Glaziers and the hire firms that supply them set shop fronts and façade panes outdoors. Lifting such panes by hand takes six people, and a crane is often too dear or can't get in. They need a walk-behind, battery-electric vacuum glass lifting machine with which one person takes a pane from a rack, carries it over rough ground or finished paving, and sets it in its opening. No oil may drip on the paving. Hirers want common spares and repairs with hand tools. Site cranes sling the machine between levels, and it charges from a 230 V, 16 A site socket.

The maker is a mid-sized machine builder with cutting, forming, machining, welding and coating in house, and with foundries, forges, moulders and component dealers within reach.

| Need | Target or limit |
|---|---|
| Pane, held close in | 380 kg |
| Pane, 1.1 m ahead of the front axle | 180 kg |
| Pane, 1.7 m ahead | 100 kg |
| Height of pane's centre | 2.8 m |
| Pane's attitude | upright at every height; half a turn in its plane and a quarter turn sideways, either way |
| Fine sideways setting | 80 mm |
| Travelling size | 1,000 mm wide, 2,900 mm long |
| Mass | 750 kg |
| Drive | 24 V, 1,200 W; 6 km/h empty; 10 % ramps empty |
| Working day | 10 h on one charge |
| Electrics in the weather | IP65 |
| Holding the glass | EN 13155; stays held without power, or with any one hose or cup leaking |
| Volume | 150 a year |
| Cost to make | €14,000 |

**Design reasoning**

**What the pane does to a 750 kg machine**

Everything starts with tipping. If the cups stand 0.70 m ahead of the front axle, 380 kg makes 266 kg·m. At 1.9 m, 100 kg makes 190. Legs set down for every pane would hold that, but this machine carries glass from rack to opening, so it has to balance on its wheels. I hang eight 30 mm steel plates beside the rear deck. They weigh about 27 kg each, 213 kg together, and sit 1.10 m behind the front axle: 234 kg·m. Batteries and chassis do the rest. Each plate has a hand slot and comes off singly.

**Reaching out 1.9 m from a machine under 2.9 m long**

A fork-truck mast gives height, but would need a second telescope standing forwards to give reach. A pivoted boom gives both. In one piece it would be 2.57 m from pivot to head, and the machine would be about 3.75 m long with the boom level, against a limit of 2.9. So it telescopes, 600 mm twice. The pivot lies 1,100 mm behind the front axle and 1,080 mm up, so most of the closed boom lies over the machine.

The boom moves from 25° below level to 50° above. Fully out at the top, the head's pin is at 1,080 + 2,568 sin 50° + 125 cos 50° = 3,127 mm, and so is the pane's centre when it is upright.

Hydraulic lift would be compact, but oil over new paving is ruled out. Two electric actuators of 10 kN push on a bridge over the boom. With the boom level their lever is 463 mm. The pane asks 3.73 kN × 1.80 m = 6.7 kN·m, or 14.5 kN, and I estimate 17 kN with the boom's own weight. At the top the lever falls to 310 mm, but the pane has come closer. The mast, 140 x 80 x 5 tube, leans back 15°. With the boom level the pull on the pivot, about 12 kN, then runs almost along the mast and hardly bends it.

**Which movements earn a motor**

At €14,000 I can't drive every axis. Lift, first telescope stage, tilt and fine side shift are powered, because they are used under load. The second stage is drawn out by hand and pinned before the pane is taken. Swivel and rotation are also by hand, with sprung plungers, since neither turn has to lift an upright pane.

The boom tubes are 100, 80 and 60 mm square. Each gap is 6.4 mm a side: a 5 mm acetal pad, a shim of about 1 mm, and play. Welded steel tube comes with loose tolerances, so shims are picked at assembly instead of machining the tubes. The middle tube bends most with 100 kg and both stages out: 0.98 kN × 2.09 m = 2.05 kN·m over the outer tube's front pads. With the head's own weight I estimate 3.0 kN·m, or 115 MPa. Its tail presses up hardest with 180 kg and one stage out: 1.77 kN × 1.49 m / 0.371 m = 7.1 kN, and an estimated 8.4 with the head. That bends the outer wall locally to an estimated 265 MPa of the steel's 355, which a load test must confirm. Welded collars at the mouths and plates across the sliding tubes' tails keep the sections square.

I let the tilt cover 135°, so that panes lying flat can be taken too. An actuator straight on a 120 mm horn would have a lever of only 120 cos 67.5° = 46 mm at the ends. Tilted 45° back the pane still asks 3.73 kN × 0.307 m = 1.14 kN·m, or 25 kN. So the actuator works through a pair of rockers and a bowed link, which keep 105 to 140 mm of lever while the pane is upright. I chose a 22 kN unit; my estimate for the worst position is 20.6 kN, too close to pass without a load test.

For side shift I considered a slide at the head. Some 15 kg there would take about 12 kg off the 100 kg rating. Instead, the front wheels' carrier slides across the chassis on two chromed 35 mm bars in PTFE-lined bushes, 50 mm each way. It needs about 2 kN by estimate and has 4.5.

**Holding the glass**

One vacuum circuit with a large reservoir is cheaper, but one split hose drops the pane. I use two, each with its own pump, check valve, reservoir and a diagonal pair of 300 mm cups. At 0.6 bar a 298 mm lip holds 4.18 kN. Four cups at a friction of 0.5 carry 8.4 kN of upright pane, 2.2 times its weight; one circuit carries 1.1 times. The pumps are fed ahead of the main contactor, so a stop button doesn't cut them off. Release takes two hands: one holds a sprung lock out while the other turns the lever.

**Moving it**

Two hub motors would need two inverters. One 1,200 W transaxle with differential and brake is cheaper and turns almost on the spot with rear wheels that steer 90° each way. On a 10 % ramp, with 3 % for rolling, the empty machine needs 867 N × 0.203 m = 176 N·m. The wheels have 140 continuously and 400 at peak. Tyres are foam-filled, rated 750 kg each; I estimate 470 kg on a front wheel, and 610 with the pane at the side.

A spring pushes the steering spindle down 4 mm when the rear wheels unload, and that trips a switch. With the boom raised the rear stays loaded, so there the controller judges the load by the lift motors' current and the telescope's stroke.

**Making 150 a year**

Patterns and dies would be spread over too few machines. The frame is therefore laser-cut S355 plate and sawn tube, welded, with sheet in S235. Bearing seats that must line up are bored or reamed after welding. Pins for the boom's and head's joints are turned from 42CrMo4. Wheels, drives, actuators, cups and valves are catalogue items, which also suits hirers.

Leads and hoses hang free where joints move: round the boom's pivot, and in a bight between the carrier's guide bars. A drag chain follows the telescope. The welded chassis comes first, then steering, carrier and drive, electrics, boom, head, yoke, and the counterweights last. Four screws free the hood over inverter and pumps. The reservoirs come out from below, and the gauges lift off with their plate.

**Against the brief**

- 380, 180 and 100 kg: the lift force suffices by calculation, 17 of 20 kN. The tilt isn't shown: I estimate only 6 % spare at its worst point, and 2 % with the four added cups. If the load test finds it short, it needs a stronger actuator or longer levers. Tipping forwards: with the boom level the rear wheels' switch trips at 112 to 118 % of these loads, and 92 kg × 1.23 m = 113 kg·m is then still in hand on level ground; to be tested. Reach met: 1.30 m with one stage out, for 1.1, and 1.90 m with both, for 1.7.
- Height: met with up to 100 kg, 3.13 m. With 180 kg it is 2.67 m, and with 380 kg 2.21 m. Must heavier panes reach 2.8 m too? The buyer has to say; it takes a stronger boom and lift.
- Attitude: met. Upright needs 25° back to 50° forward of tilt, and there are 45 and 90. The yoke turns 182° each way and swivels 90°. At 90° the cups lie inside the tyres' width, so a large pane must first be lifted clear of wheel and battery box.
- Side setting: met, 100 mm for 80.
- Size: met. 820 mm over the tyres, 956 with all cups pushed right out and the spine upright, of 1,000; about 2,550 long, of 2,900.
- Mass: met, 680 kg of 750, and about 700 with the four added cups.
- 24 V and 1,200 W: met by the transaxle's motor. 6 km/h: not quite shown; 78.3 rpm on 406 mm tyres makes 5.99, and less as they squat, so the motor's top speed must be set a little higher and measured. Ramps: enough torque, but above the continuous 140 N·m; how long the motor stands that has to be worked out, and its heating tested.
- Ten hours: to be tested. Lead-acid should give up only some 80 % of its 105 Ah. That allows 8 A on average, and an hour's driving at 50 A takes 60 % of it.
- IP65: asked of the bought units; to be tested on them and on the gasketed control box. Missed at the battery box, which needs air slots and only sheds rain. Poles and main fuse need sealed IP65 covers there. So do the inverter's studs under the hood and the isolator's terminals under the charger's roof.
- EN 13155 and loss of power: to be tested. One leak: missed, as the 1.1 left on one circuit needs clean, dry glass and site work asks for 2. Four more cups on two removable crossbars give each circuit 4 × 4.18 × 0.5 = 8.4 kN, 2.2 times; their 19 kg or so bring the tilt to 20.6 × 399 / 380 = 21.6 of its 22 kN, which needs a load test, and their grip must be tested on wet glass. They come off for 180 kg and less, where two cups hold 4.18 / 1.77 = 2.4 times, so the 100 kg rating stands.
- Charging at 16 A: met; the charger gives 24 V × 12 A = 0.29 kW, and the socket 3.7.
- No dripping oil: there are no hydraulics, but the transaxle's seals are to be tested.
- Slinging: to be tested; the boom tube and lift actuators lie in the same load path as the eye. A bare 10 mm eye would have about 195 MPa with the boom parked. Twice the load, which lifting gear should bear without lasting bend, makes 390 MPa against 355. So the eye is 15 mm thick, with a 6 mm rib along the boom at each edge, up past its hole and welded to the lift bridge too. Twice 700 kg is 13.7 kN, or 5.5 along the parked boom and 12.6 square to it. In the 20 mm of plate over the hole I estimate 5.5 kN × 74 mm / 4 / 750 mm³ = 135 MPa and 12.6 kN × 60 mm / 8 / 1,000 mm³ = 95, together 230. The bridge takes about 11 kN of the pull, against 17 when lifting glass.
- Cost: not costed; parts and shop hours have to be priced against the €14,000 before release. Hand-worked axes, one transaxle and cut plate serve it.

The swing-out stabilisers stay 66 mm above level ground, so that both driven wheels keep their grip. They only catch a machine that starts to go over, so a high pane held at the side wants level ground. A slope sensor must bar lifting, reaching out and driving on before a pane at the side can tip the machine; that slope has to be worked out.

**Glass that can still slip or topple**

The four added cups, the slope sensor and the terminal covers aren't in the model that follows, and all three hold up its release. The cups still need hose branches in each circuit that shut when the crossbars are off. The covers have to seal round the leads, with only 5.5 mm between the main fuse's stud and the lid.

design.py (build123d, millimetres) builds the pieces and their assembly, and ends with product, the parts list, where each made piece names the folder of its shop programs. Its other words: bodies: what moves as one, the first standing still; joins: how the copies of a body hold; joints: a tree, each at 0 in the pose drawn; stops: copies that meet at the end of a range; loops: pins that close a linkage; followers: pushed along until they touch; rolls: how it runs on the floor; springs: their two ends; cables: drawn only; order: each copy with the way it comes from, and how far; show: about six seconds of the product at work; along: threaded on before the wire is fixed; pushed: stays until it is moved on; carries: the load of its use; yearly: how many are made in a year; spec: the ratings, loads, sizes and flows of such a product; drives: what moves each axis; tools: tool points with their payload. Part 1 of 6:

FILE: design.py
"""Walk-behind outdoor glazing robot, high-lift version: 380 kg on four vacuum cups."""

import functools
from collections import namedtuple
from math import acos, atan2, cos, degrees, hypot, pi, radians, sin, tan

from build123d import *


# The front axle is at y = 0 and y grows to the rear. Left and right are -x and +x.
# ---- Pose
LIFT = 23.5  # boom below level
TILT = -15  # head against the boom, back is negative
SHIFT = -8  # front axle against the chassis

# ---- Wheels: 16 x 6.50-8 turf tyres on 8 inch rims, four M12 bolts on a 100 circle
WHEELBASE, AXLE_Z = 1230, 203
TYRE_W, RIM_D, RIM_W = 170, 204, 140
FRONT_TRACK, REAR_TRACK = 325, 115  # centre line to the middle of a tyre
TREAD_PITCHES, TREAD_DEPTH = 30, 5
DISC_OFFSET, DISC_T, PILOT_D, HUB_D, HUB_T = 20, 4, 62, 130, 12
WHEEL_BOLTS = [(50, 0), (0, 50), (-50, 0), (0, -50)]
FRONT_HUB, REAR_HUB = (-35, 40), (-70, 40)  # the hubs' ends, from the middle of the tyre
AXLE_D, KEY_W, KEY_H, KEY_L, KEY_AT = 25, 8, 7, 50, 2  # DIN 6885 key
BEARING = (25, 52, 15)  # 6205

# ---- Chassis
PLATE = 6
FLOOR_Z, TOP_Z = 135, 235
BULKHEAD_Y, BULKHEAD_T, BULKHEAD_W = 250, 10, 444
CHASSIS_HALF, WAIST_Y, NECK_Y, TAIL_Y = 199, 510, 800, 900
WEB_T = 8  # two webs carry the nose plates' pull and thrust on to the chassis' sides
HATCH_HALF, HATCH_Y, HATCH_R, BELLY_T, BELLY_LAP = 84, (320, 600), 30, 4, 30  # the opening lies between the webs
BELLY_SCREWS = [(s * 60, y + k * 18) for k, y in zip((-1, 1), HATCH_Y) for s in (-1, 1)]
TANK_X, TANK_Y, TANK_D, TANK_L, TANK_FEET, TANK_Z = 41, sum(HATCH_Y) / 2, 76, 200, 70, 44  # vacuum reservoirs
CABLE_WAY = (104, 30)  # through the bulkhead
BEAM, BEAM_Y = 50, 480  # carries the lift actuators out to the chassis' sides
RISER_Y = 395
BOX_Y, BOX_Z, BOX_HALF, BOX_T = (245, 445), (265, 520), 345, 3  # battery box
LID_T, LID_RIM, LID_GAP, LID_BEND, LID_SCREW_Z = 2, 24, 0.3, 2, 507
BOX_CABLE_Z = 478
AIR_INLET, AIR_INLET_X, AIR_INLET_Z, AIR_OUTLET = (90, 10), 110, 285, (150, 8, 3)  # air the batteries to EN 62485-2: in low behind the hood, out under the lid's rim
BATTERY, BATTERY_X, BATTERY_PLAY, POLE_Y, POLE_H = (306, 172, 214), 166, 0.7, -55, 8  # BCI group 27
POLE_X, TONGUE_T, LUG_L, FUSE_BAR, FUSE_H = 135, 2, 34, 32, 10.5  # the main fuse stands on a bar on one pole
BATTERY_RODS, BATTERY_ROD_L = [(0, -2), (0, 30)], 235  # from the middle of the box
DATA_PLATE, DATA_PLATE_X = (180, 165, 0.5), -240

# ---- Mast, measured along it from the boom pivot
PIVOT_Y, PIVOT_Z, LEAN = 1100, 1080, 15
MAST_W, MAST_D, MAST_T, MAST_TOP = 80, 140, 5, 55
MAST_DRAIN_D = 10  # in the floor plate, under the mast's foot
PIVOT_D, BOSS_D, BOSS_L = 30, 48, 95
BULKHEAD_FITTINGS, GAUGES, PORT_X, MAST_TAIL = -140, -205, 20.5, 16
GAUGE_PLATE, GAUGE_PLATE_Z, WINDOW, GAUGE_SCREW_Z = (76, 150), -180, (55, 114, 10), 66  # lifts off with its hoses
TRAP_D, TRAP_L, ELBOW_TAIL = 28, 86, (29, 0, 11)  # water traps, on the tails of the hose elbows
MAST_INLET, MAST_OUTLET, MAST_SIDE_HOLE, INLET_D, CABLE_HOLE = (-4, -565), -940, (20, -250), 50, 44  # cable holes
INLET_WAYS = {  # x, z and diameter of each lead's own hole in the inlet's seal
    "tiller": (0, 15, 10), "pendant": (-11, 13, 6), "overload": (11, 13, 5), "valve": (17, 6, 5), "plus": (-15, 3, 8), "minus": (-4, 2, 8), "shift": (7, 1, 8),
    "inverter": (-13, -8, 7), "pump 1": (-4, -9, 4), "pump 2": (4, -9, 4), "vacuum 1": (13, -8, 5), "vacuum 2": (0, -17, 5),
}
G8, G8_PITCH, G8_LENGTH = 9.728, 0.907, 7  # G1/8, ISO 228

# ---- Rear deck and counterweights
DECK_Z, DECK_END, DECK_HALF = (490, 630), 1474, 88
WEIGHT_T, WEIGHTS, WEIGHT_X, WEIGHT_FOOT = 30, 4, 90, 250
WEIGHT_PINS, WEIGHT_PIN_D = [(964, 495), (1335, 556)], 24

# ---- Steering and tiller
SPINDLE_D, SPINDLE_FOOT_D, SPINDLE_Z = 40, 50, (170, 772)
COLUMN_D, COLUMN_Z, STEERING_BUSH = 70, (437, 658), (44, 30)
THRUST, THRUST_SEAT, WIPER_T = (40, 60, 13), (60.2, 31), 7  # 51108, up inside the column behind a wiper
NIPPLE_Z = 449
STOP_DISC_T, STOP_DISC_Z, STOP_PEG = 8, 416, 16
STEER = 90
FLOAT = 4  # the spindle drops by this when the rear wheels unload, and lets the overload switch out
# The spring pushes the spindle down with 470 N where the switch trips. That is with 92 kg left on the rear wheels: at 112 to 118 % of the chart, boom level.
OVERLOAD_SPRING, OVERLOAD_SEAT, OVERLOAD_WASHER = (38, 5, 4, 57), 718, (22, 38, 1.5)  # outside, wire, active coils, free length
TILLER_HUB_D, TILLER_HUB_L, TILLER_BOLT_Z, TILLER_END, GRIP_Z = 60, 76, 700, 1580, 1008
SHELF_Z, SWITCH_Z, SWITCH_SCREWS = 762, 790, [(WHEELBASE - 10, 838), (WHEELBASE + 10, 838)]

# ---- Stabilisers: the hinge leans out, so the arm drops as it swings. Swung out, the rollers stay 66 above level ground,
# so that both driven wheels keep their grip on a rough site; they catch the machine if it starts to go over.
HINGE_AT, HINGE_LEAN, SPLAY, SWING = (270, 410, 178), 10, 2, 88
ARM, ARM_TAIL, ARM_L, LUG_T, SECTOR_T, HINGE_PLAY = 40, 25, 357, 10, 8, 1
LATCH_R, PEG_R, PEG_D = 52, 45, 10
ROLLER_D, ROLLER_W, STUB_D, STUB_FLANGE = 100, 40, 20, 8

# ---- Axle carrier and side shift
SIDE_SHIFT = 100
CARRIER_X, CARRIER_T = 196, 12
GUIDES, GUIDE_D, GUIDE_TUBE_D, GUIDE_TUBE_L = [(165, 178), (165, 338)], 35, 50, 286
NOSE_X, NOSE_T = 100, 12
SHIFT_Y, SHIFT_Z, SHIFT_BASE, SHIFT_SHUT, SHIFT_LUG_T = 100, 258, 174, 248, 8
AXLE_TUBE_D, AXLE_SHIM, AXLE_BOLTS = 56, 1, [(y, AXLE_Z + z) for y in (-43, 43) for z in (-38, 38)]
TRAY_Z, INVERTER_Y, INVERTER_FEET = 386, 155, [(x, y) for x in (-80, 80) for y in (-55, 55)]
PUMP_X, PUMP_Y, PUMP_FEET = 150, 166, [(x, y) for x in (-33, 33) for y in (2, 46)]  # beside the inverter, in the open once the hood is off
PUMP_PORT, CHECK_VALVE_L = (0, -62, 45), 40

# ---- Hood
HOOD_HALF, HOOD_T = 225, 3
HOOD_LINE = [(240, 487), (25, 487, 370), (-135, 368, 150), (-135, 130)]  # middle of the sheet
HOOD_SCREWS = [(214, 156), (214, 366)]
GUARD_R, GUARD_W, GUARD_NOSE, GUARD_WRAP = 225, 155, -132, 60

# ---- Control box, in the mast's frame
CASE_X, CASE_Y, CASE_Z, CASE_T = (-70, 30), (-240, -70), (-650, -295), 2
PANEL_X, KEY_Z, BUTTON_Z, METER_Z, METER_D = -13, -332, -446, -598, 52
BUTTON_X = (-27, 3)
CASE_SCREWS, COVER_SCREWS = (KEY_Z, METER_Z), (-215, -95)
GASKET_W, GASKET_T, GASKET_SHUT = 12, 6, 4  # foam under the cover, free and squeezed
GLAND_TOP = (-22, -103)
GLANDS_LOW, TWIN_GLAND_LOW, TWIN_PITCH, LEAD_D = [(-32, -180), (-32, -144), (4, -190)], (-30, -97), 9.5, 8  # one hole for each lead
BOARD, BOARD_AT, BOARD_T, STANDOFF = (250, 120), (-137, -430), 2, 8
BOARD_HOLES = [(u, v) for u in (-120, 0, 120) for v in (-55, 55)]
CELL_AT, CELL_RIVETS = (-73, -24.5), [(-7.3, -11.2), (6.2, 11.2), (19.6, -11.2)]  # the holder of the alarm's 9 V cell
BOARD_PLUGS = {
    "minus": (-110, -38), "plus": (-110, -16), "test": (-110, 0), "battery": (70, -16), "pendant": (-101, 44),
    **{name: (-60 + 40 * k, 50) for k, name in enumerate(("shift", "left lift", "right lift", "telescope", "tilt"))},
    **{name: (u, -46) for name, u in (("tiller", -66), ("inverter", -28), ("valve", 2.5), ("switches", 30.5), ("panel", 62), ("outputs", 102))},
}
CONTACTOR_Y, CONTACTOR_Z, CONTACTOR_FEET, CONTACTOR_STUDS = -130, -610, 35, 14
CONTACTOR_AT = [(CONTACTOR_Y + s * CONTACTOR_FEET, CONTACTOR_Z) for s in (-1, 1)]
CHARGER_AT, PLUG_AT, ROOF_AT = [(-160, -506), (-160, -350)], (-150, -575), [(-205, -318), (-110, -318)]
ROOF_W, ROOF_T, ROOF_LIP, ISOLATOR_AT = 66, 3, 16, (68, -205)

# ---- Boom, from its pivot: y along it, z square to it
BOOM_Z, BOOM_TAIL, SLANT = 152, 100, 30
OUTER, MIDDLE, INNER = (100, 3.6), (80, 3.6), (60, 5)  # side and wall
INNER_CORNER = 7.5  # hot-finished, for wider flats
OUTER_MOUTH, MOUTH_PLATE_L, MOUTH_PLATE_T, TUBE_TAIL, INNER_TAIL = -950, 118, 8, 90, 80
TELESCOPE = 600
PAD_T, SHIM_T = 5, 1  # shims are picked from 0.2 to 2.5 to suit the tubes as rolled, for 0.8 of play in each stage
PAD_BACK, PAD_W, PAD_SCREW, INSERT_L, INSERT_WALL = 37, 60, 18, 4, 0.5  # the pads reach out to the tubes' corners
FLAT_PAD, SOLE_L, SOLE_T, SOLE_SCREW = (2 * PAD_BACK, PAD_W), 64, 8, 22  # carry the load at each mouth
SLIDER_BACK, SLIDER_SCREW, SLIDER_SINK = 32, 16, 1  # square pads on all four faces of each tail; their screws lie 1 under the face
STOP_PLATE, STOP_PLATE_SCREW = (24, 40, 5), 10  # steel end stop of the hand-drawn stage
CHEEK_T, KEEPER_Z = 10, 32
BRIDGE_Y, BRIDGE_T, BRIDGE_HALF, BRIDGE_TOP = -442, 30, 130, 224
EYE_Y, EYE_HALF, EYE_TOP, EYE_T = -385, 37, 320, 15
PIPE_D, PIPE_X, PIPE_Z, PIPE_Y, PIPE_POSTS = 10, 17, 232, (-880, 24), (-786, -30)
VALVE_Y, VALVE_SCREW, VALVE_ENDS = 60, (35, -16), (-24, 20)
LOCK_Z, LOCK_TRAVEL = 13, 5
CLIPS, CLIP_Z = (-600, -830), 126
CHAIN_X, CHAIN_W, CHAIN_H, CHAIN_R, CHAIN_PITCH, CHAIN_BEND, CHAIN_LINKS = 72, 40, 24, 54, 30, -20, 25
CHAIN_TRAY_T, CHAIN_SCREW_X, CHAIN_SCREW_IN = 3, 7, 30
PENDANT_X, PENDANT_Y, PENDANT, SLEEVE_D, SLEEVE_L = -130, 48, (70, 125, 26), 35, 70
PENDANT_STOP = (0, 106, PENDANT[2])

# ---- Actuators: 24 V, trapezoidal screw, eyes for 12 mm pins
EYE_W, EYE_HOLE, NUT_L, CAP_L, MOTOR_L, TUBE_SOCKET = 26, 12.2, 20, 12, 172, 10
LIFT_X, LIFT_FOOT, LIFT_SHUT, LIFT_STROKE, LIFT_NOSE = 95, (BEAM_Y, 308), 737, 555, 28
TELE_FOOT, TELE_SHUT, TELE_NOSE, STRAP_Y, STRAP_X = (-132, 58), 858, 28, -797, 36
TILT_SHUT, TILT_STROKE, TILT_NOSE = 461, 276, 36
Frame = namedtuple("Frame", "tube rod eye hole gears")  # the tube's side, the rod, the rear eye and its hole, and where the gear case ends
LIGHT, HEAVY = Frame(44, 30, 28, EYE_HOLE, 76), Frame(54, 36, 38, 16.2, 96)  # to 10 kN; 22 kN, with a steel gear case and one more stage
FOOT_LUG_T, FOOT_BOSS_D, EYE_PLAY, BRIDGE_BOLT_L = 10, 28, 0.5, 60

# ---- Tilt head, from the tilt pin
TILT_PIN = (-1368, 125)  # on the boom
TILT_BACK, TILT_FORWARD = 45, 90
SIDE_X, SIDE_T, SIDE_HEEL, SIDE_R = 41, 10, 245, 55
INNER_NOSE = 85
ROCKER_PIN, ROCKER_L, ROCKER_T, ROCKER_TIE = (163, 21), 220, 8, 105
LINK_L, LINK_T, LINK_PIN, LINK_BOW, HORN = 242, 25, 20, 215, (-28, 117)
TILT_FOOT, SIDE_TAIL, HEAD_ROOF = (745, 192), 768, (224, 295)
KNUCKLE_X, KNUCKLE_T, TILT_HUB_L = 25, 10, 78
SIDE_PIPE_LINE = [(440, 196), (364, 196), (106, 66), (89, -45)]  # between the two pipes
SIDE_PIPE_X, SIDE_PIPE_R, SIDE_PIPE_GAP, UNION_L = 61, 25, 18, 20
PIPE_CLAMPS = [(0, 35), (1, 55), (1, 220)]  # the straight that each sits on, and how far along it

# ---- Swivel and yoke
SWIVEL_Y, SWIVEL_L, FORK_T, FORK_Z, INDEX_R, INDEX_T, INDEX_RIM = -110, 82, 12, 43, 66, 12, 18
POST, POST_Y, FORK_NOSE = 60, -226, -260
YOKE_WALL, YOKE_CORNER = 4, 6
SPINE, SPINE_L, SPINE_Y = (50, YOKE_WALL), 1200, -295
DISC_D, INDEX_DISC_T, NOTCH_R, NOTCH_W = 160, 8, 74, 10.4
SHAFT_D, YOKE_HUB_D, LINCH_TURN = 30, 40, 45
ROTATE, STOP_SWING = 182, 10  # each way: the yoke ends just past its half-turn notch, and the stop gives way so far to let it get there
SWING_STOP_Y, SWING_STOP_HEAD, SWING_STOP_EYE, SWING_STOP_T = -241, 44, 30.4, 12  # hangs on the yoke's shaft, inside the post
STOP_SLOT = (46, SWING_STOP_T + 1)  # in the fork's bottom plate: the stop's head goes in through it, and its ends bear the stop
STOP_LUG_R, STOP_LUG_NOSE = (94, 106), 12  # on the spine's back, outside the latch tab
CROSSBAR, CROSSBAR_L = (40, YOKE_WALL), 770
SPINE_SLEEVE, SPINE_SLEEVE_L, CUP_SLEEVE, CUP_SLEEVE_L = (60, YOKE_WALL), 110, (50, YOKE_WALL), 75
SPINE_HOLES, DOG_D = range(175, 526, 50), 7  # in the spine's back, for the knobs' dog points
CROSSBARS = (325, -375)  # as set on the spine
CUP_SETTINGS = ((-221, 252), (-315, 237))  # as clamped on each crossbar, seen with its cups upward
HOLDER_D, HOLDER_Y, STEM_D, CUP_SPRING, CUP_TRAVEL = 32, (-35, 35), 16, 28, 10
SPRING_D, SPRING_WIRE, SPRING_FREE = 23, 2.2, 35
CUP_D, CUP_T, CUP_PLATE_D, CUP_PLATE_T, CUP_PORT, CUP_SEAL = 300, 20, 190, 6, 76, 1.5
CUP_FILTER_D, CUP_FILTER_SEAT, CUP_FILTER_Z = 10, 9.7, (15, 18)  # gripped by the rubber; it keeps grit out of the hoses and the valve
MANIFOLD, MANIFOLD_Z, MANIFOLD_PORT, GUIDE_RING_Z = 42, 88, 11, -90

# ---- Standard parts
HEXAGON = {5: (8, 3.5), 6: (10, 4), 8: (13, 5.3), 10: (16, 6.4), 12: (18, 7.5), 16: (24, 10)}  # ISO 4017: across flats, head
CAP_HEAD = {3: 5.5, 4: 7, 5: 8.5, 6: 10, 8: 13, 10: 16, 12: 18}  # ISO 4762
BUTTON_HEAD = {4: (7.6, 2.2), 5: (9.5, 2.75), 6: (10.5, 3.3), 8: (14, 4.4)}  # ISO 7380
SUNK_HEAD = 9  # ISO 10642 M4
SHOULDER = {10: (8, 13, 16, 7), 12: (10, 16, 18, 8), 16: (12, 18, 24, 11)}  # ISO 7379: thread, its length, head, its height
WELD_NUT = {10: (17, 8), 12: (19, 10)}  # DIN 929
LOCK_NUT = {5: (4.7, 6.2), 6: (5.2, 7), 8: (6.8, 9.2), 10: (8.4, 11.4), 12: (10.8, 14.4), 16: (14.8, 19.6)}  # ISO 7040
WASHER = {10: (10.5, 30, 2.5), 12: (13, 37, 3), 44: (13.5, 44, 4)}  # ISO 7093, and ISO 7094 M12
BUSH = {25: (28, 21.5, 35, 1.5), 30: (34, 26, 42, 2), 35: (39, 26, 47, 2)}  # ISO 3547: outside, length, flange, its thickness
BUSH_LEAD = 1.5  # chamfer of their seats: it clears the bend under the flange, whose radius is the flange's thickness
LINK_BUSH_D, ROCKER_BUSH_L = 23, 10
PITCH = {3: 0.5, 4: 0.7, 5: 0.8, 6: 1, 8: 1.25, 10: 1.5, 12: 1.75, 16: 2}
CLINCH_NUT, CLINCH_BODY = {4: (5.4, 7.9), 5: (6.4, 8.7)}, 2.5  # shank and body
PLUNGER_PIN, PLUNGER_HOLE, PLUNGER_THREAD, PLUNGER_TRAVEL = 10, 10.8, 10, 10  # M16x1.5
SWIVEL_PLUNGER_PIN, SWIVEL_PLUNGER_HOLE, SWIVEL_PLUNGER_TRAVEL = 16, 16.3, 15  # M24x2
RUN = 0.06  # taken off a pin that runs in a bush
TIGHT = 0.014  # taken off the seat of a bearing's turning ring
BITE = 0.08  # by which knurls, ribs and plain bushes are wider than their hole
WELD_GAP = 0.2

# ---- Sizes that follow
X, Y, Z = (1, 0, 0), (0, 1, 0), (0, 0, 1)
NX, NY, NZ = (-1, 0, 0), (0, -1, 0), (0, 0, -1)
SIDES = (-1, 1)
BASE = (Align.CENTER, Align.CENTER, Align.MIN)
RAKE = tan(radians(SLANT))
MAST_FOOT = (FLOOR_Z + PLATE - PIVOT_Z) / cos(radians(LEAN))
BOOM_TOP = BOOM_Z + OUTER[0] / 2
TIP_Z = BOOM_Z - TILT_PIN[1]  # the tubes' axis above the tilt pin
MIDDLE_MOUTH = TILT_PIN[0] + SIDE_HEEL + (TIP_Z + SIDE_R) * RAKE
CROSS_PIN_Y = MIDDLE_MOUTH + PAD_BACK
THRUST_Z = COLUMN_Z[0] + THRUST_SEAT[1]  # the bearing's top
VALVE_PORT_Z = PIPE_Z - BOOM_TOP
CHAIN_Z = BRIDGE_TOP + CHAIN_TRAY_T + CHAIN_H / 2  # middle of the lower run
CHAIN_END = CHAIN_BEND - CHAIN_LINKS * CHAIN_PITCH
BAR_Y = -(SPINE_SLEEVE[0] + CROSSBAR[0]) / 2
HOLDER_Z = (CUP_SLEEVE[0] + HOLDER_D) / 2
CUP_BACK = HOLDER_Y[0] - CUP_SPRING


# ======================================================================== Sketches and features
def trail(points, closed):
    """Lines through corners (x, y) or (x, y, radius), with an arc at each radius."""
    corners, n, marks = [Vector(*p[:2]) for p in points], len(points), []
    for k, (p, here) in enumerate(zip(points, corners)):
        if len(p) < 3 or not p[2]:
            marks.append([here])
            continue
        a, b = (corners[k - 1] - here).normalized(), (corners[(k + 1) % n] - here).normalized()
        half = radians(a.get_angle(b)) / 2
        marks.append([here + a * (p[2] / tan(half)), here + (a + b).normalized() * (p[2] / sin(half) - p[2]), here + b * (p[2] / tan(half))])
    edges = []
    for k, mark in enumerate(marks):
        if len(mark) == 3:
            edges.append(Edge.make_three_point_arc(*mark))
        if (closed or k < n - 1) and (marks[(k + 1) % n][0] - mark[-1]).length > 1e-6:
            edges.append(Edge.make_line(mark[-1], marks[(k + 1) % n][0]))
    return Wire(edges)


def outline(*points, on=Plane.XY):
    return on * Face(trail(points, True))


def symmetric(*points):
    """The corners of one half, and their mirror images about x = 0."""
    return [*points, *((-p[0], *p[1:]) for p in points[::-1] if p[0])]


def rectangle(x0, x1, y0, y1, r=0, on=Plane.XY):
    return outline((x0, y0, r), (x1, y0, r), (x1, y1, r), (x0, y1, r), on=on)


def around(*circles, on=Plane.XY):
    """The outline that wraps circles (x, y, r), taken anticlockwise. r = 0 is a corner, a negative r a hollow."""
    runs, edges = [], []
    for (x0, y0, r0), (x1, y1, r1) in zip(circles, circles[1:] + circles[:1]):
        out = atan2(y1 - y0, x1 - x0) - acos((r0 - r1) / hypot(x1 - x0, y1 - y0))
        runs.append((out, Vector(x0 + r0 * cos(out), y0 + r0 * sin(out)), Vector(x1 + r1 * cos(out), y1 + r1 * sin(out))))
    for (x, y, r), (a, _, start), (b, end, far) in zip(circles, runs[-1:] + runs, runs):
        if r:
            turn = radians(degrees(b - a) % 360 if r > 0 else -(degrees(a - b) % 360))
            edges.append(Edge.make_three_point_arc(start, (x + r * cos(a + turn / 2), y + r * sin(a + turn / 2)), end))
        edges.append(Edge.make_line(end, far))
    return on * Face(Wire(edges))


def beside(points, gap):
    """The open line that runs gap to the left of the given one, its bends concentric."""
    corners, out = [Vector(*p[:2]) for p in points], []
    ways = [(b - a).normalized() for a, b in zip(corners, corners[1:])]
    for p, here, a, b in zip(points, corners, ways[:1] + ways, ways + ways[-1:]):
        moved = here + Vector(0, 0, 1).cross(a + b) * (gap / (1 + a.dot(b)))
        out.append((moved.X, moved.Y, p[2] - gap * (1 if a.cross(b).Z > 0 else -1)) if len(p) > 2 else (moved.X, moved.Y))
    return out


def folded(points, t, on=Plane.XY):
    """The section of a sheet, t thick, about its middle line."""
    return outline(*beside(points, t / 2), *beside(points, -t / 2)[::-1], on=on)


def hollow_section(w, h, wall, r=None):
    r = r or 2 * wall
    return rectangle(-w / 2, w / 2, -h / 2, h / 2, r) - rectangle(wall - w / 2, w / 2 - wall, wall - h / 2, h / 2 - wall, r - wall)


def half_section(*points):
    """Corners (radius, z), to revolve about z."""
    return outline(*points, on=Plane.XZ)


def aim(point, direction, across=None):
    return Location(Plane(point, x_dir=across, z_dir=direction))


def slab(x0, x1, y0, y1, z0, z1, mode=Mode.ADD):
    with Locations(((x0 + x1) / 2, (y0 + y1) / 2, (z0 + z1) / 2)):
        Box(abs(x1 - x0), abs(y1 - y0), abs(z1 - z0), mode=mode)


def stud(d, length, along, *starts, mode=Mode.ADD):
    with Locations(*(aim(p, along) for p in starts)):
        Cylinder(d / 2, length, align=BASE, mode=mode)


def bore(d, depth, along, *mouths):
    stud(d, depth, along, *mouths, mode=Mode.SUBTRACT)


def holes(d, *points, along=Z):
    """Holes right through."""
    with Locations(*(aim(p, along) for p in points)):
        Hole(d / 2, 1500)


def tapped(d, depth, along, *mouths):
    """Blind threads: the tap drill goes three pitches deeper and leaves its point."""
    core, floor = round(d - PITCH[d] + 0.01, 1) / 2, depth + 3 * PITCH[d]
    for p in mouths:
        place = aim(p, along)
        revolve(place * half_section((0, 0), (d / 2, 0), (d / 2, depth), (core, depth), (core, floor), (0, floor + 0.6 * core)), Axis(p, along), mode=Mode.SUBTRACT)


def hexagon(flats, z0, z1, mode=Mode.ADD):
    r = flats / 2 / cos(radians(30))
    extrude(outline(*(polar(r, 60 * k) for k in range(6)), on=Plane.XY.offset(z0)), z1 - z0, dir=Z, mode=mode)


def polar(r, angle):
    return r * cos(radians(angle)), r * sin(radians(angle))


def mast_face(z, side):
    """y of the mast's front (-1) or rear (1) face, or of its middle (0), at a height."""
    return PIVOT_Y + (z - PIVOT_Z) * tan(radians(LEAN)) + side * MAST_D / 2 / cos(radians(LEAN))


def tube(w, h, wall, length, r=None):
    with BuildPart() as piece:
        extrude(hollow_section(w, h, wall, r), length / 2, both=True)
    return piece.part


def sleeve(d, inside, length, lead=0.0):
    """A round sleeve about its middle."""
    a, b, z = inside / 2, d / 2, length / 2
    ends = [(a + lead, z), (a, z - lead), (a, lead - z), (a + lead, -z)] if lead else [(a, z), (a, -z)]
    with BuildPart() as piece:
        revolve(half_section((b, -z), (b, z), *ends), Axis.Z)
    return piece.part


def pin(d, length, thread, depth):
    """A pin about its middle, tapped at both ends for its retaining screws."""
    r, z = d / 2, length / 2
    with BuildPart() as piece:
        revolve(half_section((0, -z), (r - 1, -z), (r, 1 - z), (r, z - 1), (r - 1, z), (0, z)), Axis.Z)
        tapped(thread, depth, NZ, (0, 0, z))
        tapped(thread, depth, Z, (0, 0, -z))
    return piece.part


# ======================================================================== Chassis
CHASSIS_EDGE = [(CHASSIS_HALF, BULKHEAD_Y + BULKHEAD_T), (CHASSIS_HALF, WAIST_Y, 20), (MAST_W / 2 + PLATE, NECK_Y, 14), (MAST_W / 2 + PLATE, TAIL_Y)]


def make_floor_plate():
    with BuildPart() as plate:
        extrude(outline(*symmetric(*CHASSIS_EDGE[:3], (MAST_W / 2 + PLATE, 930, 5))), PLATE, dir=Z)
        extrude(rectangle(-HATCH_HALF, HATCH_HALF, *HATCH_Y, HATCH_R), PLATE, dir=Z, mode=Mode.SUBTRACT)  # for the reservoirs
        holes(6, *BELLY_SCREWS)
        holes(MAST_DRAIN_D, (0, mast_face(FLOOR_Z + PLATE, 0)))
    return plate.part


def make_top_plate():
    with BuildPart() as plate:
        notch = mast_face(TOP_Z - PLATE, -1)
        extrude(outline(*symmetric(*CHASSIS_EDGE[:2], (MAST_W / 2 + 2 * PLATE, NECK_Y), (MAST_W / 2 + 2 * PLATE, TAIL_Y), (MAST_W / 2 + WELD_GAP, TAIL_Y), (MAST_W / 2 + WELD_GAP, notch))), PLATE, dir=Z)
    return plate.part


def make_chassis_side():
    with BuildPart() as side:
        extrude(outline(*CHASSIS_EDGE, *beside(CHASSIS_EDGE, PLATE)[::-1]), (TOP_Z - FLOOR_Z) / 2 - PLATE, both=True)
    return side.part


def make_chassis_web():
    """In line with a nose plate, from the bulkhead to where the side closes in on it."""
    _, (x0, y0, _), (x1, y1, _), _ = beside(CHASSIS_EDGE, PLATE)
    end = y0 + (y1 - y0) * (x0 - NOSE_X - WEB_T / 2) / (x0 - x1)
    with BuildPart() as web:
        extrude(rectangle(BULKHEAD_Y + BULKHEAD_T, int(end), FLOOR_Z + PLATE, TOP_Z - PLATE), WEB_T / 2, both=True)
    return web.part


def cable_way(inset=0):
    """Through the bulkhead, for the leads and hoses of the carrier"""
    w, h = CABLE_WAY
    return rectangle(inset - w / 2, w / 2 - inset, TOP_Z - PLATE - h + inset, TOP_Z - PLATE - inset, 12 - inset)


def make_bulkhead():
    with BuildPart() as plate:
        extrude(rectangle(-BULKHEAD_W / 2, BULKHEAD_W / 2, FLOOR_Z, BOX_Z[0], 5), BULKHEAD_T / 2, both=True)
        extrude(cable_way(), BULKHEAD_T, both=True, mode=Mode.SUBTRACT)
    return plate.part


def make_nose_plate():
    (y, low), (_, high) = GUIDES
    with BuildPart() as plate:
        extrude(around((y, low, 37), (BULKHEAD_Y, FLOOR_Z + 5, 0), (BULKHEAD_Y, BOX_Z[0] - 4, 0), (BOX_Y[0] - 8, BOX_Z[0] - 4, 0), (y, high, 37)), NOSE_T / 2, both=True)
        holes(GUIDE_TUBE_D + 2 * WELD_GAP, *GUIDES)
    return plate.part


def make_guide_tube():
    """Reamed after welding, so that the two lie parallel and at the bars' distance."""
    return sleeve(GUIDE_TUBE_D, BUSH[35][0], GUIDE_TUBE_L, BUSH_LEAD)


SHIFT_EYE = SHIFT_BASE - SHIFT_SHUT - SIDE_SHIFT / 2


def make_nose_lug():
    with BuildPart() as lug:
        extrude(outline((SHIFT_EYE - 16, SHIFT_Y - 15, 14), (-NOSE_X - NOSE_T / 2, SHIFT_Y - 15, 14), (-NOSE_X - NOSE_T / 2, 215), (SHIFT_EYE - 16, 190, 10)), SHIFT_LUG_T / 2, both=True)
        holes(10.2, (SHIFT_EYE, SHIFT_Y))
    return lug.part


def make_belly_plate():
    with BuildPart() as plate:
        extrude(rectangle(-NOSE_X, NOSE_X, HATCH_Y[0] - BELLY_LAP, HATCH_Y[1] + BELLY_LAP, 10), BELLY_T, dir=NZ)
        holes(6.6, *BELLY_SCREWS, *TANK_SCREWS)
        holes(26, *((s * TANK_X, TANK_Y) for s in SIDES))  # to the reservoirs' drains
    return plate.part


TANK_SCREWS = [(s * TANK_X, TANK_Y + k * TANK_FEET) for s in SIDES for k in SIDES]
PUMP_SCREWS = [(s * PUMP_X + x, PUMP_Y + y) for s in SIDES for x, y in PUMP_FEET]


def make_foot_beam():
    return tube(BEAM, BEAM, 5, 2 * CHASSIS_HALF)


def make_beam_cap():
    with BuildPart() as cap:
        extrude(rectangle(2 - BEAM / 2, BEAM / 2 - 2, 2 - BEAM / 2, BEAM / 2 - 2, 8), 3, dir=Z)
    return cap.part


def make_foot_lug():
    with BuildPart() as lug:
        low = TOP_Z + BEAM - LIFT_FOOT[1]
        extrude(around((-20, low, 0), (20, low, 0), (0, 0, 18)), FOOT_LUG_T / 2, both=True)
        holes(EYE_HOLE, (0, 0))
    return lug.part


def make_riser():
    return tube(60, BOX_Z[0] - TOP_Z, 3, 360)


def make_battery_box():
    """Floor and ends."""
    (y0, y1), (z0, z1), h = BOX_Y, BOX_Z, BOX_T / 2
    x = BOX_HALF - h
    with BuildPart() as box:
        extrude(folded([(-x, z1), (-x, z0 + h, 4.5), (x, z0 + h, 4.5), (x, z1)], BOX_T, Plane.XZ.offset(-y0 - BOX_T)), y1 - y0 - 2 * BOX_T, dir=Y)
        w, depth, r = AIR_OUTLET
        extrude(rectangle((y0 + y1 - w) / 2, (y0 + y1 + w) / 2, z1 - depth, z1 + depth, r, Plane.YZ), BOX_HALF, both=True, mode=Mode.SUBTRACT)  # air outlets
    return box.part


def box_wall(*cable_holes):
    with BuildPart() as plate:
        extrude(outline(*symmetric((BOX_HALF, BOX_Z[0], 6), (BOX_HALF, BOX_Z[1] - LID_BEND))), BOX_T / 2, both=True)
        holes(CLINCH_NUT[5][0], (0, LID_SCREW_Z))
        for hole in cable_holes:
            holes(30, hole)
    return plate.part


def make_box_front():
    with BuildPart() as plate:
        add(box_wall())
        with BuildSketch(), Locations(*((s * AIR_INLET_X, AIR_INLET_Z) for s in SIDES)):
            SlotOverall(*AIR_INLET)  # air inlets
        extrude(amount=BOX_T, both=True, mode=Mode.SUBTRACT)
    return plate.part


def make_box_back():
    return box_wall((0, BOX_CABLE_Z))


def make_lid():
    """Four rims folded down; its origin is the middle of its underside."""
    x, y, h, r = BOX_HALF + LID_BEND + 1, (BOX_Y[1] - BOX_Y[0]) / 2 + LID_GAP, LID_T / 2, LID_BEND
    with BuildPart() as lid:
        for half, other, plane in ((y, x, Plane.YZ), (x, y, Plane.XZ)):
            line = [(-half - h, LID_T - LID_RIM), (-half - h, h, r + h), (half + h, h, r + h), (half + h, LID_T - LID_RIM)]
            extrude(folded(line, LID_T, plane), other - r, both=True)
        holes(5.5, (0, 0, LID_SCREW_Z - BOX_Z[1]), along=Y)
    return lid.part


def make_data_plate():
    with BuildPart() as plate:
        extrude(rectangle(-DATA_PLATE[0] / 2, DATA_PLATE[0] / 2, -DATA_PLATE[1] / 2, DATA_PLATE[1] / 2, 3), DATA_PLATE[2], dir=Z)
    return plate.part


def make_battery_frame():
    """Lies on the floor of the box, with a window for each battery."""
    x, y = BATTERY[0] / 2 + BATTERY_PLAY, BATTERY[1] / 2 + BATTERY_PLAY
    half_length, half_width = BATTERY_X + x + 12, y + 9
    with BuildPart() as frame:
        extrude(rectangle(-half_length, half_length, -half_width, half_width, 6), PLATE, dir=Z)
        for s in SIDES:
            extrude(rectangle(s * BATTERY_X - x, s * BATTERY_X + x, -y, y, 3), PLATE, dir=Z, mode=Mode.SUBTRACT)
        holes(6, *BATTERY_RODS)
    return frame.part


def make_battery_clamp():
    """Two rods keep it from turning toward the poles."""
    with BuildPart() as plate:
        extrude(rectangle(-40, 40, BATTERY_RODS[0][1] - 12, BATTERY_RODS[1][1] + 12, 10), PLATE, dir=Z)
        holes(6.6, *BATTERY_RODS)
    return plate.part


def make_mast():
    front, rear = -MAST_D / 2, MAST_D / 2
    with BuildPart() as mast:
        extrude(Pos(0, 0, MAST_TOP) * hollow_section(MAST_W, MAST_D, MAST_T), 1100, dir=NZ)
        split(bisect_by=Plane((0, 0, MAST_FOOT), z_dir=(0, -sin(radians(LEAN)), cos(radians(LEAN)))), keep=Keep.TOP)
        holes(BOSS_D + WELD_GAP, (0, 0, 0), along=X)
        holes(WEIGHT_PIN_D + WELD_GAP, (MAST.inverse() * Pos(0, *WEIGHT_PINS[0])).position, along=X)
        bore(5, MAST_T, Y, *((PANEL_X, front, z) for z in CASE_SCREWS))
        bore(INLET_D, MAST_T, Y, (MAST_INLET[0], front, MAST_INLET[1]))
        bore(CABLE_HOLE, MAST_T, Y, (0, front, MAST_OUTLET))
        bore(30, MAST_T, X, (-MAST_W / 2, *MAST_SIDE_HOLE))
        w, h, r = WINDOW
        extrude(rectangle(-w / 2, w / 2, GAUGE_PLATE_Z - h / 2, GAUGE_PLATE_Z + h / 2, r, Plane.XZ.offset(-rear)), MAST_T, dir=NY, mode=Mode.SUBTRACT)
        bore(6, MAST_T, NY, *((0, rear, GAUGE_PLATE_Z + s * GAUGE_SCREW_Z) for s in SIDES))
    return mast.part


def make_gauge_plate():
    """Takes the gauges and the hose elbows, so that their hoses are joined in the open."""
    w, h = GAUGE_PLATE
    with BuildPart() as plate:
        extrude(rectangle(-w / 2, w / 2, GAUGE_PLATE_Z - h / 2, GAUGE_PLATE_Z + h / 2, 8), PLATE / 2, both=True)
        holes(G8, *((s * PORT_X, z) for s in SIDES for z in (BULKHEAD_FITTINGS, GAUGES)))
        holes(6.6, *((0, GAUGE_PLATE_Z + s * GAUGE_SCREW_Z) for s in SIDES))
    return plate.part


def make_pivot_boss():
    return sleeve(BOSS_D, BUSH[30][0], BOSS_L, BUSH_LEAD)


def make_deck_side():
    low, high = DECK_Z
    with BuildPart() as plate:
        extrude(outline((mast_face(high, -1) + 30, high), (mast_face(440, -1) + 30, 440, 15), (mast_face(440, 1), 440), (mast_face(low, 1), low), (DECK_END, low), (DECK_END, high)), PLATE / 2, both=True)
        holes(WEIGHT_PIN_D + WELD_GAP, *WEIGHT_PINS)
    return plate.part


def make_deck_floor():
    with BuildPart() as plate:
        extrude(rectangle(-MAST_W / 2, MAST_W / 2, mast_face(DECK_Z[0] + PLATE, 1), DECK_END), PLATE, dir=Z)
        holes(COLUMN_D + 2 * WELD_GAP, (0, WHEELBASE))
    return plate.part


def make_deck_top():
    with BuildPart() as plate:
        extrude(rectangle(-DECK_HALF, DECK_HALF, mast_face(DECK_Z[1] + PLATE, 1), DECK_END, 8), PLATE, dir=Z)
        holes(COLUMN_D + 2 * WELD_GAP, (0, WHEELBASE))
    return plate.part


def make_towing_eye():
    half, z = MAST_W / 2 + 2 * PLATE, 676
    with BuildPart() as plate:
        extrude(around((-half, DECK_Z[0], 0), (half, DECK_Z[0], 0), (half, DECK_Z[1] + PLATE, 0), (0, z, 40), (-half, DECK_Z[1] + PLATE, 0)), PLATE / 2, both=True)
        holes(50, (0, z))
    return plate.part


STACK_X = WEIGHT_X + WEIGHTS * WEIGHT_T
SPACER_L = WEIGHT_X - MAST_W / 2 - PLATE


def make_weight_pin():
    return pin(WEIGHT_PIN_D, 2 * STACK_X, 12, 26)


def make_weight_spacer():
    return sleeve(33.7, 25.7, SPACER_L)


def make_counterweight():
    top, under = DECK_Z[1], DECK_Z[0] - 3
    with BuildPart() as weight:
        extrude(outline((mast_face(top, -1), top, 16), (mast_face(WEIGHT_FOOT, -1), WEIGHT_FOOT, 16), (mast_face(WEIGHT_FOOT, 1), WEIGHT_FOOT, 16), (mast_face(under, 1), under, 150), (DECK_END - 4, under, 16), (DECK_END - 4, top, 16)), WEIGHT_T / 2, both=True)
        extrude(rectangle(1065, 1218, 566, 604, 18), WEIGHT_T, both=True, mode=Mode.SUBTRACT)  # hand slot
        holes(WEIGHT_PIN_D + 1, *WEIGHT_PINS)
    return weight.part


# ======================================================================== Steering
def steering_column(d, lead):
    """d is its bore, with a lead at each end; the wider seat below holds the thrust bearing and the wiper."""
    (low, top), r, seat = COLUMN_Z, d / 2, THRUST_SEAT[0] / 2
    inside = [(r + lead, top), (r, top - lead), (r, THRUST_Z + lead), (r + lead, THRUST_Z)] if lead else [(r, top), (r, THRUST_Z)]
    with BuildPart() as column:
        revolve(half_section((COLUMN_D / 2, low), (COLUMN_D / 2, top), *inside, (seat, THRUST_Z), (seat, low + 0.5), (seat + 0.5, low)), Axis.Z)
    return column.part


def make_steering_column():
    """Bored after welding."""
    with BuildPart() as column:
        add(steering_column(STEERING_BUSH[0], 0.5))
        bore(6, COLUMN_D / 2, NY, (0, COLUMN_D / 2, NIPPLE_Z))
    return column.part


def make_stop_peg():
    with BuildPart() as peg:
        extrude(rectangle(-STOP_PEG / 2, STOP_PEG / 2, STOP_DISC_Z + 1 - FLOAT, COLUMN_Z[0] + 35), STOP_PEG / 2, both=True)
    return peg.part


def make_spindle():
    """The overload spring stands on its shoulder. The screw in its top is set to the switch with a test load on the finished machine."""
    (low, top), r, foot = SPINDLE_Z, (SPINDLE_D - RUN) / 2, SPINDLE_FOOT_D / 2
    seat, neck = THRUST_Z - THRUST[2], OVERLOAD_SEAT
    with BuildPart() as spindle:
        revolve(half_section((0, low), (foot - 1, low), (foot, low + 1), (foot, seat - 1), (foot - 1, seat), (r, seat), (r, neck - 1), (r - 1, neck), (10, neck), (10, top - 1), (9, top), (0, top)), Axis.Z)
        holes(AXLE_D + 5 + WELD_GAP, (0, 0, AXLE_Z), along=X)
        holes(10.2, (0, 0, TILLER_BOLT_Z), along=X)
        tapped(8, 22, NZ, (0, 0, top))
    return spindle.part


OVERLOAD_FITTED = SHELF_Z - OVERLOAD_WASHER[2] - OVERLOAD_SEAT


def make_overload_spring():
    d, wire, _, _ = OVERLOAD_SPRING
    return ring(d, d - 2 * wire, 0, OVERLOAD_FITTED)


def make_stop_disc():
    """Its two flanks meet the peg on the column at full lock."""
    with BuildPart() as disc:
        stud(100, STOP_DISC_T, Z, (0, 0, 0))
        with BuildSketch() as gap:
            with Locations((0, STOP_PEG / 2)):
                Rectangle(120, 70, align=(Align.CENTER, Align.MAX))
            Circle(COLUMN_D / 2 - 1, mode=Mode.SUBTRACT)
        extrude(gap.sketch, STOP_DISC_T, mode=Mode.SUBTRACT)
        holes(SPINDLE_FOOT_D + 2 * WELD_GAP, (0, 0))
    return disc.part


def make_rear_axle():
    big, r, shoulder, end = (AXLE_D + 5) / 2, AXLE_D / 2, REAR_TRACK + REAR_HUB[0], REAR_TRACK + REAR_HUB[1]
    half = [(big, shoulder), (r, shoulder), (r, end - 1), (r - 1, end), (0, end)]
    with BuildPart() as axle:
        revolve(half_section(*half, *((a, -z) for a, z in half[::-1])), Axis.Z)
        tapped(10, 22, NZ, (0, 0, end))
        tapped(10, 22, Z, (0, 0, -end))
    return axle.part


def hub_outside(barrel, ends):
    flange = DISC_OFFSET - HUB_T
    return [(barrel / 2, ends[0]), (barrel / 2, flange), (HUB_D / 2, flange), (HUB_D / 2, DISC_OFFSET), (PILOT_D / 2 - 0.1, DISC_OFFSET), (PILOT_D / 2 - 0.1, ends[1] - 1), (PILOT_D / 2 - 1.1, ends[1])]


def make_rear_hub():
    (a, b), seat, shoulder, w = REAR_HUB, (BEARING[1] - TIGHT) / 2, BEARING[1] / 2 - 3, BEARING[2]
    with BuildPart() as hub:
        revolve(half_section(*hub_outside(64, REAR_HUB), (seat + 0.5, b), (seat, b - 0.5), (seat, b - w), (shoulder, b - w), (shoulder, a + w), (seat, a + w), (seat, a + 0.5), (seat + 0.5, a)), Axis.Z)
        holes(12, *WHEEL_BOLTS)
    return hub.part

def make_front_hub():
    (a, b), r = FRONT_HUB, AXLE_D / 2
    with BuildPart() as hub:
        revolve(half_section(*hub_outside(52, FRONT_HUB), (r + 0.5, b), (r, b - 0.5), (r, a + 0.5), (r + 0.5, a)), Axis.Z)
        slab(0, r + 3.3, -KEY_W / 2, KEY_W / 2, a, b, Mode.SUBTRACT)  # keyway, DIN 6885
        holes(12, *WHEEL_BOLTS)
    return hub.part


def make_tiller_hub():
    with BuildPart() as hub:
        add(sleeve(TILLER_HUB_D, SPINDLE_D, TILLER_HUB_L, 0.5))
        holes(10.2, (0, 0, 0), along=X)
    return hub.part


def make_tiller_plate():
    front, z = WHEELBASE - 32, TILLER_BOLT_Z
    with BuildPart() as plate:
        extrude(outline((front, z + 34, 6), (front, z - 34, 6), (1448, z - 34, 150), (1474, 945, 105), (TILLER_END, GRIP_Z - 34), (TILLER_END, GRIP_Z + 34), (1412, 1000, 170), (1388, z + 34, 85)), PLATE / 2, both=True)
        holes(10.2, (WHEELBASE, z))
    return plate.part


def make_tiller_web():
    with BuildPart() as plate:
        extrude(rectangle(-TILLER_HUB_D / 2, TILLER_HUB_D / 2, -25, 25), PLATE / 2, both=True)
    return plate.part


def make_tiller_end():
    with BuildPart() as plate:
        extrude(rectangle(-42, 42, -36, 36, 6), PLATE / 2, both=True)
        holes(9, (0, -18), (0, 18))
        holes(14, (0, 0))
    return plate.part


def make_switch_shelf():
    with BuildPart() as plate:
        extrude(outline(*symmetric((30, mast_face(SHELF_Z + PLATE, 1)), (30, WHEELBASE + 40, 15))), PLATE, dir=Z)
        holes(22, (0, WHEELBASE))
    return plate.part


def make_switch_plate():
    low = SHELF_Z + PLATE
    with BuildPart() as plate:
        extrude(outline((mast_face(low, 1), low), (WHEELBASE + 25, low), (WHEELBASE + 25, 880, 6), (WHEELBASE - 28, 880, 6), (WHEELBASE - 28, 810, 6), (mast_face(810, 1), 810)), PLATE / 2, both=True)
        holes(5, *SWITCH_SCREWS)
    return plate.part


# ======================================================================== Stabilisers
def lug_root(z):
    """Where a leaning lug, whose underside is at z, meets the chassis."""
    return (CHASSIS_HALF - HINGE_AT[0] - z * sin(radians(HINGE_LEAN))) / cos(radians(HINGE_LEAN))


LOW_LUG_Z, HIGH_LUG_Z = -ARM / 2 - HINGE_PLAY - LUG_T, ARM / 2 + SECTOR_T + HINGE_PLAY
LATCH_AT = polar(LATCH_R, 90 - SPLAY)
PEG_SIDE = (ARM + PEG_D) / 2
PEGS = [tuple((Rot(0, 0, -a) * Pos(s * PEG_SIDE, PEG_R)).position)[:2] for s, a in ((-1, SPLAY), (1, SPLAY + SWING))]


def make_low_lug():
    root = lug_root(LOW_LUG_Z)
    with BuildPart() as lug:
        extrude(around((root, -60, 0), (*PEGS[1], 15), (8, 50, 20), (root, 80, 0)), LUG_T / 2, both=True)
        holes(16.2, (0, 0))
        holes(PEG_D, *PEGS)
    return lug.part


def make_high_lug():
    root = lug_root(HIGH_LUG_Z)
    with BuildPart() as lug:
        extrude(around((root, -60, 0), (0, 0, 28), (*LATCH_AT, 20), (root, 80, 0)), LUG_T / 2, both=True)
        holes(16.2, (0, 0))
        holes(16, LATCH_AT)
    return lug.part


def make_stabiliser_arm():
    """Solid bar, to take the blow of a machine that tips on to it."""
    with BuildPart() as arm:
        extrude(rectangle(-ARM / 2, ARM / 2, -ARM / 2, ARM / 2, 2, Plane.XZ.offset(ARM_TAIL)), ARM_L + 50, dir=Y)
        split(bisect_by=Plane((0, ARM_L, 0), z_dir=(0, *polar(1, HINGE_LEAN))), keep=Keep.BOTTOM)
        holes(16.2, (0, 0))
    return arm.part


def make_latch_sector():
    places = [polar(LATCH_R, 90 + a) for a in (0, SWING)]
    with BuildPart() as sector:
        extrude(around((0, 0, 15), (*places[0], 14), (*polar(LATCH_R - 14, 90 + SWING / 2), 30), (*places[1], 14)), SECTOR_T / 2, both=True)
        holes(16.2, (0, 0))
        holes(PLUNGER_HOLE, *places)
    return sector.part


STUB_L = STUB_FLANGE + 2 * ROLLER_W + 0.5


def make_roller_stub():
    r = STUB_D / 2 - 0.1
    with BuildPart() as stub:
        revolve(half_section((0, 0), (27, 0), (27, STUB_FLANGE), (r, STUB_FLANGE), (r, STUB_L - 1), (r - 1, STUB_L), (0, STUB_L)), Axis.Z)
        tapped(10, 22, NZ, (0, 0, STUB_L))
    return stub.part


def make_roller():
    with BuildPart() as roller:
        revolve(half_section((STUB_D / 2, 0), (ROLLER_D / 2, 0, 6), (ROLLER_D / 2, ROLLER_W, 6), (STUB_D / 2, ROLLER_W)), Axis.Z)
    return roller.part


# ======================================================================== Axle carrier and hood
def make_carrier_side():
    r, low = AXLE_TUBE_D / 2 + 0.5, FLOOR_Z + 5
    with BuildPart() as plate:
        extrude(outline((-108, low, 8), (232, low, 8), (232, TRAY_Z + 8, 8), (40, TRAY_Z + 8, 30), (-108, 270, 30)), CARRIER_T / 2, both=True)
        extrude(outline((-r, low), (r, low), (r, AXLE_Z + r, r), (-r, AXLE_Z + r, r)), CARRIER_T, both=True, mode=Mode.SUBTRACT)
        holes(11, *AXLE_BOLTS)
        holes(GUIDE_D, *GUIDES)
    return plate.part


def make_axle_shim():
    """Takes up what welding leaves between carrier and transaxle."""
    r = AXLE_TUBE_D / 2 + 0.5
    with BuildPart() as shim:
        extrude(rectangle(-56, 56, AXLE_Z - 52, AXLE_Z + 52, 12), AXLE_SHIM / 2, both=True)
        extrude(outline((-r, 0), (r, 0), (r, AXLE_Z + r, r), (-r, AXLE_Z + r, r)), AXLE_SHIM, both=True, mode=Mode.SUBTRACT)
        holes(11, *AXLE_BOLTS)
    return shim.part


def make_carrier_front():
    with BuildPart() as plate:
        extrude(rectangle(-CARRIER_X, CARRIER_X, 146, 226), 4, both=True)
    return plate.part


def make_carrier_tray():
    """Notched over the nuts of the shift actuator."""
    front, back, notch, eye = INVERTER_Y - 70, INVERTER_Y + 70, SHIFT_Y + 18, SHIFT_EYE - SHIFT
    with BuildPart() as plate:
        extrude(outline((-CARRIER_X, back), (-CARRIER_X, front), (eye - 26, front), (eye - 26, notch, 8), (eye + 18, notch, 8), (eye + 18, front),
                        (SHIFT_BASE - 18, front), (SHIFT_BASE - 18, notch, 8), (CARRIER_X, notch), (CARRIER_X, back)), PLATE, dir=NZ)
        holes(6, *((x, INVERTER_Y + y) for x, y in INVERTER_FEET))
        holes(5, *PUMP_SCREWS)
    return plate.part


def make_carrier_lug():
    with BuildPart() as lug:
        extrude(around((CARRIER_X, SHIFT_Y - 30, 0), (CARRIER_X, SHIFT_Y + 30, 0), (SHIFT_BASE, SHIFT_Y, 14)), SHIFT_LUG_T / 2, both=True)
        holes(10.2, (SHIFT_BASE, SHIFT_Y))
    return lug.part


HOOD_BOSS_L = HOOD_HALF - HOOD_T - CARRIER_X - CARRIER_T


def make_hood_boss():
    return sleeve(22, 8, HOOD_BOSS_L)


def make_guide_bar():
    return pin(GUIDE_D - RUN, 2 * (CARRIER_X + CARRIER_T), 12, 26)


def make_hood_skin():
    with BuildPart() as skin:
        extrude(folded(HOOD_LINE, HOOD_T), HOOD_HALF, both=True)
    return skin.part


def make_hood_cheek():
    r, low = AXLE_TUBE_D / 2 + 3, HOOD_LINE[-1][1]
    with BuildPart() as cheek:
        extrude(outline(*beside(HOOD_LINE, HOOD_T / 2), (-r, low), (-r, AXLE_Z + r, r), (r, AXLE_Z + r, r), (r, low), (HOOD_LINE[0][0], low)), HOOD_T / 2, both=True)
        holes(9, *HOOD_SCREWS)
    return cheek.part


def make_mudguard():
    """Its origin is on the axle."""
    corner, tail = GUARD_R * tan(radians(GUARD_WRAP / 2)), Vector(*polar(GUARD_R, 90 - GUARD_WRAP)) + Vector(*polar(20, -GUARD_WRAP))
    with BuildPart() as guard:
        extrude(folded([(GUARD_NOSE, GUARD_R), (corner, GUARD_R, GUARD_R), (tail.X, tail.Y)], HOOD_T), GUARD_W / 2, both=True)
        fillet(guard.edges().filter_by(Axis.Y).group_by(Axis.X)[0], 35)
    return guard.part


# ======================================================================== Control box
CASE_RIM, COVER_SCREW_X = CASE_X[0] + CASE_T + GASKET_SHUT, CASE_X[0] + 14


def make_control_case():
    """A channel that opens to the left, with top and bottom welded on all round; the board is on its floor."""
    x1, (y0, y1), (z0, z1), h = CASE_X[1], CASE_Y, CASE_Z, CASE_T / 2
    with BuildPart() as case:
        extrude(folded([(CASE_RIM, y0 + h), (x1 - h, y0 + h, 3), (x1 - h, y1 - h, 3), (CASE_RIM, y1 - h)], CASE_T, Plane.XY.offset(z0 + CASE_T)), z1 - z0 - 2 * CASE_T, dir=Z)
        bore(22.3, CASE_T, Y, (PANEL_X, y0, KEY_Z), *((x, y0, BUTTON_Z) for x in BUTTON_X))
        bore(METER_D + 0.3, CASE_T, Y, (PANEL_X, y0, METER_Z))
        bore(5.5, CASE_T, NY, *((PANEL_X, y1, z) for z in CASE_SCREWS))
        bore(INLET_D, CASE_T, NY, (MAST_INLET[0], y1, MAST_INLET[1]))
        bore(4.2, CASE_T, NX, *((x1, y, z) for y, z in BOARD_SCREWS))
        bore(CLINCH_NUT[5][0], CASE_T, NX, *((x1, y, z) for y, z in (*CONTACTOR_AT, *ROOF_AT, PLUG_AT)))
        bore(CLINCH_NUT[4][0], CASE_T, NX, *((x1, y, z) for y, z in CHARGER_AT))
    return case.part


def case_end(twin_gland, *glands):
    x1, (y0, y1) = CASE_X[1], CASE_Y
    with BuildPart() as plate:
        extrude(outline((CASE_RIM, y0), (x1, y0, 4), (x1, y1, 4), (CASE_RIM, y1)), CASE_T, dir=Z)
        holes(25.3, twin_gland)
        for gland in glands:
            holes(20.3, gland)
        holes(CLINCH_NUT[4][0], *((COVER_SCREW_X, y) for y in COVER_SCREWS))
    return plate.part


def make_case_top():
    return case_end(GLAND_TOP)


def make_case_bottom():
    return case_end(TWIN_GLAND_LOW, *GLANDS_LOW)


BOARD_SCREWS = [(BOARD_AT[0] + v, BOARD_AT[1] + u) for u, v in BOARD_HOLES]
